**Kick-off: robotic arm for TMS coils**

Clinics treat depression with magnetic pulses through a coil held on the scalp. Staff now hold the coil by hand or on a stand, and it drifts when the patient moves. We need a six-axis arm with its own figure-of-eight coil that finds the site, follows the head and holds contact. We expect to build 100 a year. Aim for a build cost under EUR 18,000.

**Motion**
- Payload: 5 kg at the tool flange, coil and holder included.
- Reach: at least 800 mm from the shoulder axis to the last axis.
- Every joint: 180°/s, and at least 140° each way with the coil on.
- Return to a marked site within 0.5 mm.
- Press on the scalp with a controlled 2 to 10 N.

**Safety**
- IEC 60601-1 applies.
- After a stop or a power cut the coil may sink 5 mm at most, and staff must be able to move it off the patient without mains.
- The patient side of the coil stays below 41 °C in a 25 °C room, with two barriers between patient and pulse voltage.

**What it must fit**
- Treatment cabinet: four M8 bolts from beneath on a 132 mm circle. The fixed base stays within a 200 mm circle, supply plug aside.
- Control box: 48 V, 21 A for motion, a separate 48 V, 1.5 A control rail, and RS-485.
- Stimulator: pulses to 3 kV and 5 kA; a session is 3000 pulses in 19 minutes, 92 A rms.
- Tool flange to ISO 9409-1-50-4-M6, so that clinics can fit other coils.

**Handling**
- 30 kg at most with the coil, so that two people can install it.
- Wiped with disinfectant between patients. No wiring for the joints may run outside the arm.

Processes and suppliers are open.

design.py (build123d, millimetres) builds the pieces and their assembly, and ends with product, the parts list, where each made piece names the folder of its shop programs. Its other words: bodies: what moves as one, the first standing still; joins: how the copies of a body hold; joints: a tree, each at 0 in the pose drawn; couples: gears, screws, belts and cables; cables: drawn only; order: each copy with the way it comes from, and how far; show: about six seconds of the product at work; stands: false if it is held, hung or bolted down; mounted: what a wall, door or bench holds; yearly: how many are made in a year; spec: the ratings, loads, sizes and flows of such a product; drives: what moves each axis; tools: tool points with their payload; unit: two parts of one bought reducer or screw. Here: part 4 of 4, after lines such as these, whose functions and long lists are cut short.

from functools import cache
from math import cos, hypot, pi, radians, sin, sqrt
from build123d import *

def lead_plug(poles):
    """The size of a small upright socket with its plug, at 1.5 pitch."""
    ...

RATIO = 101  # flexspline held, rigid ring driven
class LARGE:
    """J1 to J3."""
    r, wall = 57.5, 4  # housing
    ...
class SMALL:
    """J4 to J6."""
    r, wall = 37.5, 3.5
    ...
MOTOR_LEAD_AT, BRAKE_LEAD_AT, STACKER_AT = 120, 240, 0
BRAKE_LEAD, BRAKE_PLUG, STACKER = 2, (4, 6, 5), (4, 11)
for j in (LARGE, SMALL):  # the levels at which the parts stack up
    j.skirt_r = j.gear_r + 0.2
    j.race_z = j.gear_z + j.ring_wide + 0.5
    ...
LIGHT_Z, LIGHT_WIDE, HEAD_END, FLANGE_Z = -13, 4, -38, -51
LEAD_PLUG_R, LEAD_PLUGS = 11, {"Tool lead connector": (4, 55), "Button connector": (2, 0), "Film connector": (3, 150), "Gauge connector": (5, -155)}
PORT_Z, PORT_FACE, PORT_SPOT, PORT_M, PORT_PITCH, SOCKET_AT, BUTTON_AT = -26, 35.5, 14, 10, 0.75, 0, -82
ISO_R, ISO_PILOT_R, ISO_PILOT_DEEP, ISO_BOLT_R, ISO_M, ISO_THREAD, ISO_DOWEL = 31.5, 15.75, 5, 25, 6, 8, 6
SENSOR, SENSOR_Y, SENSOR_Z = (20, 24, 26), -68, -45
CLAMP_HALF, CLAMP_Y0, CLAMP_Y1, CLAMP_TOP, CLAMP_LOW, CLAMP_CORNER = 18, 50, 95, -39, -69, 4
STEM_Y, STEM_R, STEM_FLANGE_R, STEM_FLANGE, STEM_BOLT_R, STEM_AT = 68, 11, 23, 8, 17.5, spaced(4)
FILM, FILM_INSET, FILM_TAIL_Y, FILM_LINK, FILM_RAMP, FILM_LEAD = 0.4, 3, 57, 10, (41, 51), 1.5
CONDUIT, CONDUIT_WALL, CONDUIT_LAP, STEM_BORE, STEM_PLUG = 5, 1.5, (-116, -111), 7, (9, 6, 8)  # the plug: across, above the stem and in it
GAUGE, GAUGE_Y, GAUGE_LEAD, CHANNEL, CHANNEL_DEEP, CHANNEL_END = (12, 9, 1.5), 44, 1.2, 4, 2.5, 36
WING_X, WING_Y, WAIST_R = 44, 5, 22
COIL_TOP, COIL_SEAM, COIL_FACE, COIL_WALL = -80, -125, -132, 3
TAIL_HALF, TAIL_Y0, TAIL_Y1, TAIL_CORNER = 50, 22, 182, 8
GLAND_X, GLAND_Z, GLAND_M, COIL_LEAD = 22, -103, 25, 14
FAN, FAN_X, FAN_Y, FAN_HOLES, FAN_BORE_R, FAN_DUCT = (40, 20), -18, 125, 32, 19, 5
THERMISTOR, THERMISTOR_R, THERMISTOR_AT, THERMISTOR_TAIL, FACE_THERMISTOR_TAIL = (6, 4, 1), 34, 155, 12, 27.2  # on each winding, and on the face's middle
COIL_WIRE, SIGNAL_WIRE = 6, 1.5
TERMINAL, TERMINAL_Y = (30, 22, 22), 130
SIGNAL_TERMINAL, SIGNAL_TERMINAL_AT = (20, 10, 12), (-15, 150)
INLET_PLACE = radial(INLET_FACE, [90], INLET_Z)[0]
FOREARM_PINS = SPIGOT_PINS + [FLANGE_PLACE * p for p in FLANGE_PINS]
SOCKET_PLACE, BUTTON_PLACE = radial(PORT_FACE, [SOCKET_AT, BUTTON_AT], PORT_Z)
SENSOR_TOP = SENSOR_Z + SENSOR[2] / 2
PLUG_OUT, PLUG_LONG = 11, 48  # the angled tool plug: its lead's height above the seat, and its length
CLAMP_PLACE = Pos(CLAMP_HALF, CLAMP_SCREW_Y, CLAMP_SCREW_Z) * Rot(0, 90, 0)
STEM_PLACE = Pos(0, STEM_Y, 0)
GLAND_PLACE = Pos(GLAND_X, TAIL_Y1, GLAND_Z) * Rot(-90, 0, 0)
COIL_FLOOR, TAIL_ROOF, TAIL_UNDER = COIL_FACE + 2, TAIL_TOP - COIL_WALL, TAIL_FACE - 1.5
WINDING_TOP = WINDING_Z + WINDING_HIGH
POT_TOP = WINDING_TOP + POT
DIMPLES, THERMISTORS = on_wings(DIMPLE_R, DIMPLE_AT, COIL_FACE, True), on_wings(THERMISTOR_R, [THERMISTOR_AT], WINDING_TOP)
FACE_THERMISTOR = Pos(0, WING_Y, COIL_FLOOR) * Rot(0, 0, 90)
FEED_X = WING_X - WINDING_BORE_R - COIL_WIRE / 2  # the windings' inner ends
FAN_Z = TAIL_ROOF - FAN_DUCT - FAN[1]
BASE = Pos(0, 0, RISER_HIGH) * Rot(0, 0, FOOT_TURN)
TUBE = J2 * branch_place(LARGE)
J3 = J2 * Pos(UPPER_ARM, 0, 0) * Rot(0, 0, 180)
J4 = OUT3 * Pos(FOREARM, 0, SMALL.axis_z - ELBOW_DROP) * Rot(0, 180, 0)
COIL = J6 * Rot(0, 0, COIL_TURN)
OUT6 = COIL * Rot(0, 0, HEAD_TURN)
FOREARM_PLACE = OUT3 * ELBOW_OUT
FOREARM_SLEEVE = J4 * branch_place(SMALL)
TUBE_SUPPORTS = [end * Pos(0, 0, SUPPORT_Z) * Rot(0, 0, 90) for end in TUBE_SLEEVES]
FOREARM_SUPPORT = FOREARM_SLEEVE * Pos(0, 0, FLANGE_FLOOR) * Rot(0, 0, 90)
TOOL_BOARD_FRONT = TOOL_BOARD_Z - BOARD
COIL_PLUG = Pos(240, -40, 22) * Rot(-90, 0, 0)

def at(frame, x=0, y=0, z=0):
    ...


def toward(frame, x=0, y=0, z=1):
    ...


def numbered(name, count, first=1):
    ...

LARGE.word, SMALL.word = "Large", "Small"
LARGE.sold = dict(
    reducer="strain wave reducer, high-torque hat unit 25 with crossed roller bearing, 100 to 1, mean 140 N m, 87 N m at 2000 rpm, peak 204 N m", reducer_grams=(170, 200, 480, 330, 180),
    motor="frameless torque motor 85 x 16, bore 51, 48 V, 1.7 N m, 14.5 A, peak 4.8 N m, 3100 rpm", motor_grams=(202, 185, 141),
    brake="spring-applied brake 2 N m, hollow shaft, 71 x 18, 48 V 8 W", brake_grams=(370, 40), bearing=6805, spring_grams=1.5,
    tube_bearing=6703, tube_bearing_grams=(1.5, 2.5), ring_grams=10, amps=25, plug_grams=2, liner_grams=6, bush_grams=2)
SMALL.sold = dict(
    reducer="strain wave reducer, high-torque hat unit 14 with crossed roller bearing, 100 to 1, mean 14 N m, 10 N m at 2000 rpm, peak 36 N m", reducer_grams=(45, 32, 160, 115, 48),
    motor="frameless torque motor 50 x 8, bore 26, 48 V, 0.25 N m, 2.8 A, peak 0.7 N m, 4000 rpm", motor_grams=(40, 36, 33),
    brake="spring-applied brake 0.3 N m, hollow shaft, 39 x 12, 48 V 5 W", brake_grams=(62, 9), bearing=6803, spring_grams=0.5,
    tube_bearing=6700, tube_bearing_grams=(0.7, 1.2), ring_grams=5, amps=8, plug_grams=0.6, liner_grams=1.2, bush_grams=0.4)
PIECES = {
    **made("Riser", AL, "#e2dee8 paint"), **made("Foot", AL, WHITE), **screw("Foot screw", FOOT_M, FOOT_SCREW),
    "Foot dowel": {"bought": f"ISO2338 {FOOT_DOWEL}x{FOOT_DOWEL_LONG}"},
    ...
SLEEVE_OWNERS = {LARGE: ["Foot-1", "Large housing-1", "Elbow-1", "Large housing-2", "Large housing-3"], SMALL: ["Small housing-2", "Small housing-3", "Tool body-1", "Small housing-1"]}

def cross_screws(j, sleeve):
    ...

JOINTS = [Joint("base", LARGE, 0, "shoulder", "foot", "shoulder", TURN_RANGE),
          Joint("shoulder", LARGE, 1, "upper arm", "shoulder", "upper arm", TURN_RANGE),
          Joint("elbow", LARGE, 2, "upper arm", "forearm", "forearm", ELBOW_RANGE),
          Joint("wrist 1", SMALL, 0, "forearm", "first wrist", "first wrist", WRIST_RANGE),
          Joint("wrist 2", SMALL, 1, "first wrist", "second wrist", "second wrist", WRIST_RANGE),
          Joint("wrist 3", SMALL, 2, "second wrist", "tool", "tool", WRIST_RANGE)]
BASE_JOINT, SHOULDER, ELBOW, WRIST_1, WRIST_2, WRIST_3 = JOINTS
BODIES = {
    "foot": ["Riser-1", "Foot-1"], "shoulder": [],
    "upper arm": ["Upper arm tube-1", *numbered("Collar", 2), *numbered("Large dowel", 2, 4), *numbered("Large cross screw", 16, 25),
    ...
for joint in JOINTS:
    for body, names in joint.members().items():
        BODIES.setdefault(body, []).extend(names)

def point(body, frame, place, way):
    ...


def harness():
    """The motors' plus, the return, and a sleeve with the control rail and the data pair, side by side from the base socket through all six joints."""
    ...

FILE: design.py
def joint_leads(joint):
    """The motor's three phases in one sleeve, and the brake's pair."""
    j = joint.j
    return [{"d": d, "finish": finish, "through": [point(joint.outer, joint.frame * Rot(0, 0, angle), (j.lead_r, 0, z), (0, 0, 1)) for z in (low, j.drive_board_z - plug[2])]}
            for d, finish, angle, low, plug in ((j.motor_lead, "orange plastic", MOTOR_LEAD_AT, j.stack_back + j.winding, j.motor_plug),
                                                (BRAKE_LEAD, "blue plastic", BRAKE_LEAD_AT, j.brake_z + j.brake_long, BRAKE_PLUG))]


def on_tool(d, finish, frame, *points):
    return {"d": d, "finish": finish, "through": [point("tool", frame, place, way) for place, way in points]}


TERMINAL_Z, TERMINAL_FRONT = COIL_SEAM + 14, TERMINAL_Y - TERMINAL[1] / 2
SIGNAL_X, SIGNAL_Y = SIGNAL_TERMINAL_AT
SIGNAL_Z, SIGNAL_FRONT = COIL_SEAM + 10, SIGNAL_Y - SIGNAL_TERMINAL[1] / 2
SOCKET_END, BUTTON_END, FILM_END, GAUGE_END = [point("tool", OUT6 * Rot(0, 0, angle), (LEAD_PLUG_R, 0, TOOL_BOARD_FRONT - lead_plug(poles)[2]), (0, 0, -1))
                                               for poles, angle in LEAD_PLUGS.values()]
THERMISTOR_ENDS = [at(p, THERMISTOR_TAIL) for p in THERMISTORS] + [at(FACE_THERMISTOR, FACE_THERMISTOR_TAIL)]
ROUND_CONDUIT = {-1: [((-14, STEM_Y + 4, -102), (0.35, 1, -0.3)), ((0, STEM_Y + 24, -106), (0.8, 1, -0.2))], 1: []}  # the left winding's lead
TOOL_LEADS = [
    *[{"d": 2, "finish": "grey plastic", "through": [plug, point("tool", OUT6 * Rot(0, 0, angle), (LEAD_PLUG_R, 4, PORT_Z), (1, -0.9, 0)),
                                                     point("tool", OUT6 * Rot(0, 0, angle), (PORT_FACE - 9, 0, PORT_Z), (1, 0, 0))]}
      for plug, angle in ((SOCKET_END, SOCKET_AT), (BUTTON_END, BUTTON_AT))],
    # the leads of gauge and film have a loop of slack in the flange, so that they are plugged in before the holder goes on
    *[{"d": d, "finish": finish, "through": [
        plug, point("tool", COIL, (x * 3, -1, PORT_Z - 11), (-x * 0.3, -0.5, -1)), point("tool", COIL, (x, -1, FLANGE_Z + 6), (0, 0.5, -1)),
        *[point("tool", COIL, (x, y, FLANGE_Z - CHANNEL_DEEP / 2), (0, 1, 0)) for y in (9, ISO_R)], *[point("tool", COIL, *end) for end in ends]]}
      for d, finish, plug, x, ends in (
          (GAUGE_LEAD, "white plastic", GAUGE_END, -1, [((-1, GAUGE_Y - GAUGE[1] / 2, FLANGE_Z + 1), (0, 1, 0))]),
          (FILM_LEAD, "grey plastic", FILM_END, 1, [((1, GAUGE_Y - 3, CLAMP_TOP - 4), (0, 0.5, 1)), ((0, CLAMP_Y0 + 3, CLAMP_TOP + STEM_PLUG[1] / 2), (0, 1, 0)),
                                                    ((0, STEM_Y - STEM_PLUG[0] / 2, CLAMP_TOP + STEM_PLUG[1] / 2), (0, 1, 0))]))],
    on_tool(FILM_LEAD, "grey plastic", COIL * STEM_PLACE, ((0, 0, CLAMP_TOP - STEM_PLUG[2]), (0, 0, -1)), ((0, 0, TAIL_UNDER), (0, 0, -1))),
    on_tool(4.5, "black rubber", OUT6, ((PORT_FACE + PLUG_OUT, PLUG_LONG, PORT_Z), (0, 1, 0)), ((PORT_FACE + PLUG_OUT + 8, PLUG_LONG + 17, PORT_Z + 17), (0.4, 0, 1)),
            ((60, 28, 32), (0, -1, 0.7)), ((43, -27, 53), (-0.5, -1, 0)), ((12, -61, 38), (-0.7, -0.4, -1)), ((0, SENSOR_Y, SENSOR_TOP + 40), (0, 0, -1))),
    # The windings are strapped together at their outer ends, so that no voltage stands across the waist, and are fed at their inner ends
    # by 10 mm2 silicone cores, which lie in the cooling air.
    *[on_tool(COIL_WIRE, "red rubber", COIL, ((s * FEED_X, WING_Y, WINDING_TOP), (0, 0, 1)), ((s * FEED_X, WING_Y + 19, WINDING_TOP + 19), (0, 1, 0)),
              ((s * FEED_X, STEM_Y - 15, WINDING_TOP + 17), (0, 1, 0)), *ROUND_CONDUIT[s], ((GLAND_X + s * 7, TERMINAL_FRONT, TERMINAL_Z), (0, 1, 0))) for s in (-1, 1)],
    # the three thermistors share one return
    *[on_tool(SIGNAL_WIRE, "white plastic", COIL, ((x, y, POT_TOP), (0, 0, 1)), ((x, y + 6, POT_TOP + 6), (0, 1, 0)), ((x, STEM_Y - 27, POT_TOP + 6), (0, 1, 0)),
              ((SIGNAL_X + x, STEM_Y + 10, SIGNAL_Z), (0, 1, 0)), ((SIGNAL_X + x, SIGNAL_FRONT, SIGNAL_Z), (0, 1, 0))) for x, y, _ in THERMISTOR_ENDS],
    *[on_tool(SIGNAL_WIRE, finish, COIL, ((SIGNAL_X + s * 7.5, FAN_Y - 18, FAN_Z), (0, 0, -1)), ((SIGNAL_X + s * 7.5, FAN_Y - 9, SIGNAL_Z), (0, 1, 0)),
              ((SIGNAL_X + s * 7.5, SIGNAL_FRONT, SIGNAL_Z), (0, 1, 0)))
      for s, finish in ((-1, "black plastic"), (1, "red plastic"))],
    # the six thin cores leave the coil's lead at the gland
    on_tool(3, "grey plastic", COIL, ((GLAND_X - COIL_LEAD / 2 - 2, TAIL_Y1 - 10, GLAND_Z), (0, -1, 0)), ((SIGNAL_X + SIGNAL_TERMINAL[0] / 2, SIGNAL_Y, SIGNAL_Z + 0.5), (-1, 0, -0.2))),
    # The coil's lead is coaxial, 2 x 25 mm2 of fine strands in silicone; the six thin cores, insulated for the pulses, lie in its outer layer
    {"d": COIL_LEAD, "finish": "#2436b8 rubber", "through": [
        point("tool", COIL, (GLAND_X, TERMINAL_Y + TERMINAL[1] / 2, TERMINAL_Z), (0, 1, 0)), point("tool", COIL * GLAND_PLACE, (0, 0, -10), (0, 0, 1)),
        point("tool", COIL * GLAND_PLACE, (0, 0, 20), (0, 0, 1)), ["tool", [183, -335, 144], [0.1, 0.6, -0.8]],
        ["foot", [205, -235, 60], [0.3, 0.8, -0.5]], point("foot", COIL_PLUG, (0, 0, -45), (0, 0, 1)), point("foot", COIL_PLUG, (0, 0, 0), (0, 0, 1))]}]


# ---------------------------------------------------------------- order of assembly
def step(names, frame, way=(0, 0, 1), travel=30):
    return {"put": [names] if isinstance(names, str) else names, "from": toward(frame, *way), "travel": travel}


DOWN = (0, 0, -1)
TOOL_HEAD = [
    {"put": ["Tool body-1"]}, step(numbered("Tool standoff", 4), OUT6, DOWN),
    {"group": "tool board", "steps": [{"put": ["Tool board-1"]}, step("Tool bus connector-1", OUT6), step([f"{name}-1" for name in LEAD_PLUGS], OUT6, DOWN)]},
    step("@tool board", OUT6, DOWN), step(numbered("Tool board screw", 4), OUT6, DOWN), step("Light ring-1", OUT6, DOWN), step("Tool head dowel-1", OUT6, DOWN),
    # socket and button are screwed in with their leads hanging free, and are plugged in through the flange's bore once it is on
    {"group": "tool flange", "steps": [{"put": ["Tool flange-1"]}, step("Tool socket-1", OUT6 * SOCKET_PLACE), step("Teach button-1", OUT6 * BUTTON_PLACE)]},
    step("@tool flange", OUT6, DOWN), step(numbered("Tool head screw", 4), OUT6, DOWN, 45)]
WRIST = [WRIST_3.cartridge(), WRIST_2.cartridge(), WRIST_1.cartridge(), *TOOL_HEAD, *WRIST_3.into_sleeve(), *WRIST_3.housed(),
         *WRIST_2.into_sleeve(), *WRIST_2.housed(), *WRIST_1.into_sleeve()]
COIL_STEPS = [
    {"put": ["Coil shell-1"]}, step(numbered("Stem insert", 4), COIL), step("Coil stem-1", COIL, travel=35), step("Stem dowel-1", COIL, travel=45),
    step(numbered("Stem screw", 4), COIL, travel=50), step("Coil fan-1", COIL, DOWN, 50),
    step(numbered("Fan screw", 2), COIL, DOWN, 50), step("Coil gland-1", COIL * GLAND_PLACE),
    {"put": ["Gland nut-1"], "path": [[10 * v for v in toward(COIL, 0, -1, 0)], [50 * v for v in toward(COIL, *DOWN)]]},
    {"group": "windings", "steps": [{"put": ["Coil winding-1"]}, step("Coil winding-2", COIL, (-1, 0, 0)), step(numbered("Coil thermistor", 2), COIL),
                                    {"put": ["Coil potting-1"], "in_place": "poured"}]},
    {"group": "coil face", "steps": [{"put": ["Coil face-1"]}, step("Face thermistor-1", COIL), step("@windings", COIL), step(["Coil terminal-1", "Signal terminal-1"], COIL)]},
    step("@coil face", COIL, DOWN), step(numbered("Shell screw", 6), COIL, DOWN),
    step("Force film-1", COIL, DOWN), step("Stem connector-1", COIL)]  # the film's lead is fed up the conduit, and soldered to the socket
# Steel screws in metal go in with medium thread lock. Each length of the harness is made and tested whole; its plugs are threaded one after the other.
ORDER = [
    {"put": ["Riser-1"]}, step(numbered("Foot dowel", 2), BASE), step("Foot-1", BASE), step(numbered("Foot screw", 4), BASE, travel=100), step("Base socket-1", BASE * INLET_PLACE),
    BASE_JOINT.cartridge(), *BASE_JOINT.into_sleeve(), *BASE_JOINT.housed(),
    SHOULDER.cartridge(), *SHOULDER.into_sleeve(), *SHOULDER.housed(),
    {"group": "upper arm tube", "steps": [{"put": ["Upper arm tube-1"]}, *[step(n, place, DOWN, 35) for k, place in enumerate(TUBE_SUPPORTS)
                                                                           for n in (f"Upper arm wire support-{k + 1}", f"Large wire bush-{k + 3}")]]},
    step("Large dowel-4", TUBE), step("@upper arm tube", TUBE), *cross_screws(LARGE, 3),
    ELBOW.housing(step("Large dowel-5", TUBE, DOWN)), step("@elbow housing", TUBE), *cross_screws(LARGE, 4),
    {"put": numbered("Collar", 2), "in_place": "opened"},  # they wait on the tube's middle and are stretched over the screws now
    {"group": "forearm", "steps": [{"put": ["Elbow-1"]}, step("Forearm tube-1", FOREARM_PLACE, travel=45),
                                   {"group": "forearm flange", "steps": [{"put": ["Forearm flange-1"]}, step("Forearm wire support-1", FOREARM_SUPPORT)]},
                                   step("@forearm flange", FOREARM_PLACE, travel=35),
                                   *[step(n, FOREARM_PLACE * p, travel=15) for n, p in zip(numbered("Forearm pin", 4), FOREARM_PINS)],  # before the bonds set
                                   ELBOW.cartridge(), *ELBOW.into_sleeve()]},
    step("@forearm", J3, DOWN, 155), *ELBOW.closed(),
    step("Small wire bush-4", FOREARM_SUPPORT, DOWN), WRIST_1.housing(step("Small dowel-4", FOREARM_SLEEVE)), step("@wrist 1 housing", FOREARM_PLACE), *cross_screws(SMALL, 3),
    {"put": ["Forearm band-1"], "in_place": "opened"},  # likewise, from the forearm tube
    {"group": "wrist", "steps": WRIST}, step("@wrist", J4, DOWN, 110), *WRIST_1.closed(),
    step("Sensor bracket-1", OUT6, (0, -1, 0)), step(numbered("Bracket screw", 2), OUT6, (0, -1, 0), 60),
    step(["Distance sensor-1", "Sensor lens-1", "Sensor nut-1", "Sensor boot-1"], OUT6, (0, -1, 0), 40), step(numbered("Sensor screw", 2), OUT6, (1, 0, 0)),
    step("Tool plug-1", OUT6 * SOCKET_PLACE), step("Holder dowel-1", COIL, DOWN),
    {"group": "holder", "steps": [{"put": ["Coil holder-1"]}, step("Force gauge-1", COIL)]}, step("@holder", COIL, DOWN), step(numbered("Holder screw", 4), COIL, DOWN),
    {"group": "coil", "steps": COIL_STEPS}, step("@coil", COIL, DOWN, 45), step("Clamp screw-1", COIL * CLAMP_PLACE, travel=45),
    {"put": ["Coil plug-1"], "from": [0, 0, 1], "travel": 50}]

product = {
    "name": "Robotic TMS coil positioning arm",
    "yearly": 100,
    "pieces": PIECES,
    "bodies": BODIES,
    "joins": [*[join for joint in JOINTS for join in joint.joins()],
              # collars and bands hold by their own stretch
              ["Collar-1", "Upper arm tube-1", "press"], ["Collar-2", "Upper arm tube-1", "press"],
              ["Forearm band-1", "Small housing-1", "press"],
              *[[n, "Upper arm tube-1", "glue"] for n in numbered("Upper arm wire support", 2)], ["Forearm wire support-1", "Forearm flange-1", "glue"],
              *[[f"Large wire bush-{k + 2}", f"Upper arm wire support-{k}", "press"] for k in (1, 2)], ["Small wire bush-4", "Forearm wire support-1", "press"],
              # every dowel is a light drive fit, m6 in H7, and is shut in by the piece that it clocks
              ["Tool head dowel-1", "Tool body-1", "press"], ["Holder dowel-1", "Tool flange-1", "press"],
              ["Stem dowel-1", "Coil stem-1", "press"],
              *[[f"{j.word} dowel-{k + 1}", n, "press"] for j, owners in SLEEVE_OWNERS.items() for k, n in enumerate(owners)],
              *[[n, "Riser-1", "press"] for n in numbered("Foot dowel", 2)],
              ["Elbow-1", "Forearm tube-1", "glue"], ["Forearm flange-1", "Forearm tube-1", "glue"],
              *[[n, owner, "press"] for n, owner in zip(numbered("Forearm pin", 4), ["Elbow-1"] * 2 + ["Forearm flange-1"] * 2)],
              *[[f"{name}-1", "Tool board-1", "solder"] for name in ("Tool bus connector", *LEAD_PLUGS)],
              ["Tool plug-1", "Tool socket-1", "press"],  # it latches there
              ["Coil holder-1", "Coil stem-1", "clamp"],
              ["Force gauge-1", "Coil holder-1", "glue"], ["Stem connector-1", "Coil stem-1", "glue"], *[[n, "Coil shell-1", "press"] for n in numbered("Stem insert", 4)],
              ["Coil winding-1", "Coil winding-2", "solder"],
              *[[f"Coil winding-{k}", other, "glue"] for k in (1, 2) for other in (f"Coil thermistor-{k}", "Coil potting-1")],
              *[[n, "Coil face-1", "glue"] for n in ("Coil potting-1", "Face thermistor-1", "Force film-1", "Coil terminal-1", "Signal terminal-1")]],
    # These are the bare arm's ranges. With coil and sensor on, the controller keeps them and their leads clear of the links:
    # wrist 3 stays within -71 and 75 while wrist 2 is folded as drawn, and goes on to 106 once that has opened by 15.
    "joints": [*[{"name": k.name, "type": "hinge", "on": k.output if k.link == k.outer else k.outer, "moves": k.link, "at": at(k.frame), "axis": k.back, "range": k.span} for k in JOINTS],
               *[{"name": k.rotor, "type": "hinge", "on": k.outer, "moves": k.rotor, "at": at(k.frame), "axis": k.back} for k in JOINTS]],
    "couples": [{"follows": k.rotor, "drive": k.name, "ratio": -RATIO if k.link == k.outer else RATIO, "between": [k.one("wave generator"), k.one("rigid ring")], "unit": True} for k in JOINTS],
    # Rated is what a joint holds for good. Large: 1.7 N m x 101 x 0.73 = 125, under the reducer's mean limit of 140.
    # Small: 0.25 N m x 101 x 0.6 = 15, held to the reducer's 14. The brakes slip at 202 and 30 N m, under the reducers' peaks.
    "drives": [{"joint": k.name, "by": [k.one("stator"), k.one("magnet rotor")], "rated": rated, "peak": peak, "speed": 180, "brake": True}
               for k, (rated, peak) in zip(JOINTS, [(125, 150)] * 3 + [(14, 28)] * 3)],
    "tools": [{"on": "Tool flange-1", "at": at(OUT6, z=FLANGE_Z), "payload_kg": 5}],
    # Supply rails. Both 48 V rails are PELV and share the black return; the base socket's sixth pin and shell earth the foot.
    #   Motors, 48 V, 21 A: from the control box, which has the braking resistor, to the base socket; then by the red wire from drive board to drive board.
    #     Up to the elbow 2.5 mm2 behind 25 A fuses; beyond it 1 mm2 and 8 A plugs behind the elbow board's 7.5 A fuse. The wrist draws 7 A at most.
    #   Control, 48 V, 1.5 A behind a 2 A fuse in the control box: a core of the grey lead. It feeds the brakes and the tool board, and no motor can feed it.
    #   The two-channel stop button, or a power cut, opens the control rail's contactor at once. Each brake's switch opens with that rail, its coil empties
    #     into a 33 V clamp, and it holds within 20 ms. Meanwhile the drives stop and hold the arm from the motors' rail, which the control box's battery bridges;
    #     a safety timer opens that contactor 0.3 s later, and only then do the gate drivers lose their supply.
    #   To free a patient after a stop or a power cut, a hold-to-run key on the control box feeds the control rail alone, from a battery.
    #     The base's brake, which bears no weight, then opens while the teach button is held, and the coil is swung aside by hand.
    #   12 V, 0.3 A: a converter on each drive board, fed from either rail through a diode, for its gate drivers; 3.3 V from it for the shunts' amplifiers.
    #   5 V, 0.15 A: a step-down converter on each encoder board, which loses 0.1 W, fed with 12 V through the stacker; 3.3 V from it for the controller.
    #   24 V, 0.6 A: a converter on the tool board, for the tool socket and the eight lamps; 3.3 V from it for that board's controller, the film and the gauge.
    #   Coil: pulses to 3 kV and 5 kA, 92 A rms over a session, and 24 V for its fan, from the stimulator through the blue lead.
    #     The windings are of litz, which keeps the pulses' eddy currents out of the copper. 1.5 mm of resin all round the copper and, across 2 mm of air,
    #     the one-piece tray are two barriers to the patient. 12 m3/h over 340 cm2 of resin take 1.1 W/K: 3000 pulses in 19 minutes bring the copper to 50 C at 4 kA
    #     and to 70 C at 5 kA, and the face to 36 C at most. The thermistors stop the pulses at 80 C in a winding, or on the face at 41 C less its rise after a stop.
    # Loads and inputs
    #   Each motor (peak 20 A large, 7 A small): the three half bridges of its drive board, by the orange lead. Shunts in two legs read its current both ways,
    #     and a thermistor on the board, with that current, guards against overheating.
    #   Each brake (48 V, 8 or 5 W): a switch on its drive board, by the blue pair.
    #   Each encoder ring (20 bit large, 19 bit small): a chip on its side of the encoder board, whose controller talks over the grey lead's RS-485 pair.
    #     A TVS array guards that pair at the socket of each encoder board and of the tool board, and a pull-down keeps each transceiver off it while its controller is in reset.
    #     What run-out an output ring has left is mapped against the motor's ring when the cartridge is first run.
    #   Teach button and tool socket: the tool board, by the two short grey leads.  Distance sensor: the tool socket, by the black lead.
    #   Force film: two inputs of the tool board, by the thin grey lead. It holds the coil on the scalp with 2 to 10 N; drag, the place of contact and the pull
    #     of the coil's lead don't enter its reading. Over 15 N, any touch on the tail, or an open lead, which its end resistors show, backs the arm off.
    #   Force gauge: a 24 bit converter on the tool board, by the white lead, with a range of 7.8 mV/V each way for the bridge's zero error.
    #     It is zeroed before each approach, and stops the arm at a knock that the film doesn't feel, or if it reads at the end of its range.
    "cables": [*harness(), *[lead for joint in JOINTS for lead in joint_leads(joint)], *TOOL_LEADS],
    "order": ORDER,
    "show": [{"move": {"shoulder": -24, "elbow": -14, "wrist 1": -25}, "seconds": 1.1},
             {"move": {"base": -35, "wrist 2": -45, "wrist 3": -71}, "seconds": 1.3},
             {"move": {"shoulder": 3, "elbow": -3, "wrist 1": 8, "wrist 3": 106}, "seconds": 1.6},
             {"light": True, "seconds": 0.5},
             {"move": {"base": 0, "shoulder": -16, "elbow": -10, "wrist 1": -15, "wrist 2": 0, "wrist 3": 0}, "seconds": 1.3},
             {"move": {"shoulder": 0, "elbow": 0, "wrist 1": 0}, "seconds": 0.8}],
    "stands": False,
    "mounted": ["Riser-1"],
    "spec": {"grams": 25700,  # an estimate: 22.1 kg of arm, 1.8 of riser, 1.8 of coil, holder and sensor
             "volts": 48, "watts": 1000,  # the most that the supply gives
             "mates": [["Tool flange-1", "PCD 50"], ["Riser-1", "PCD 132"]]},
}
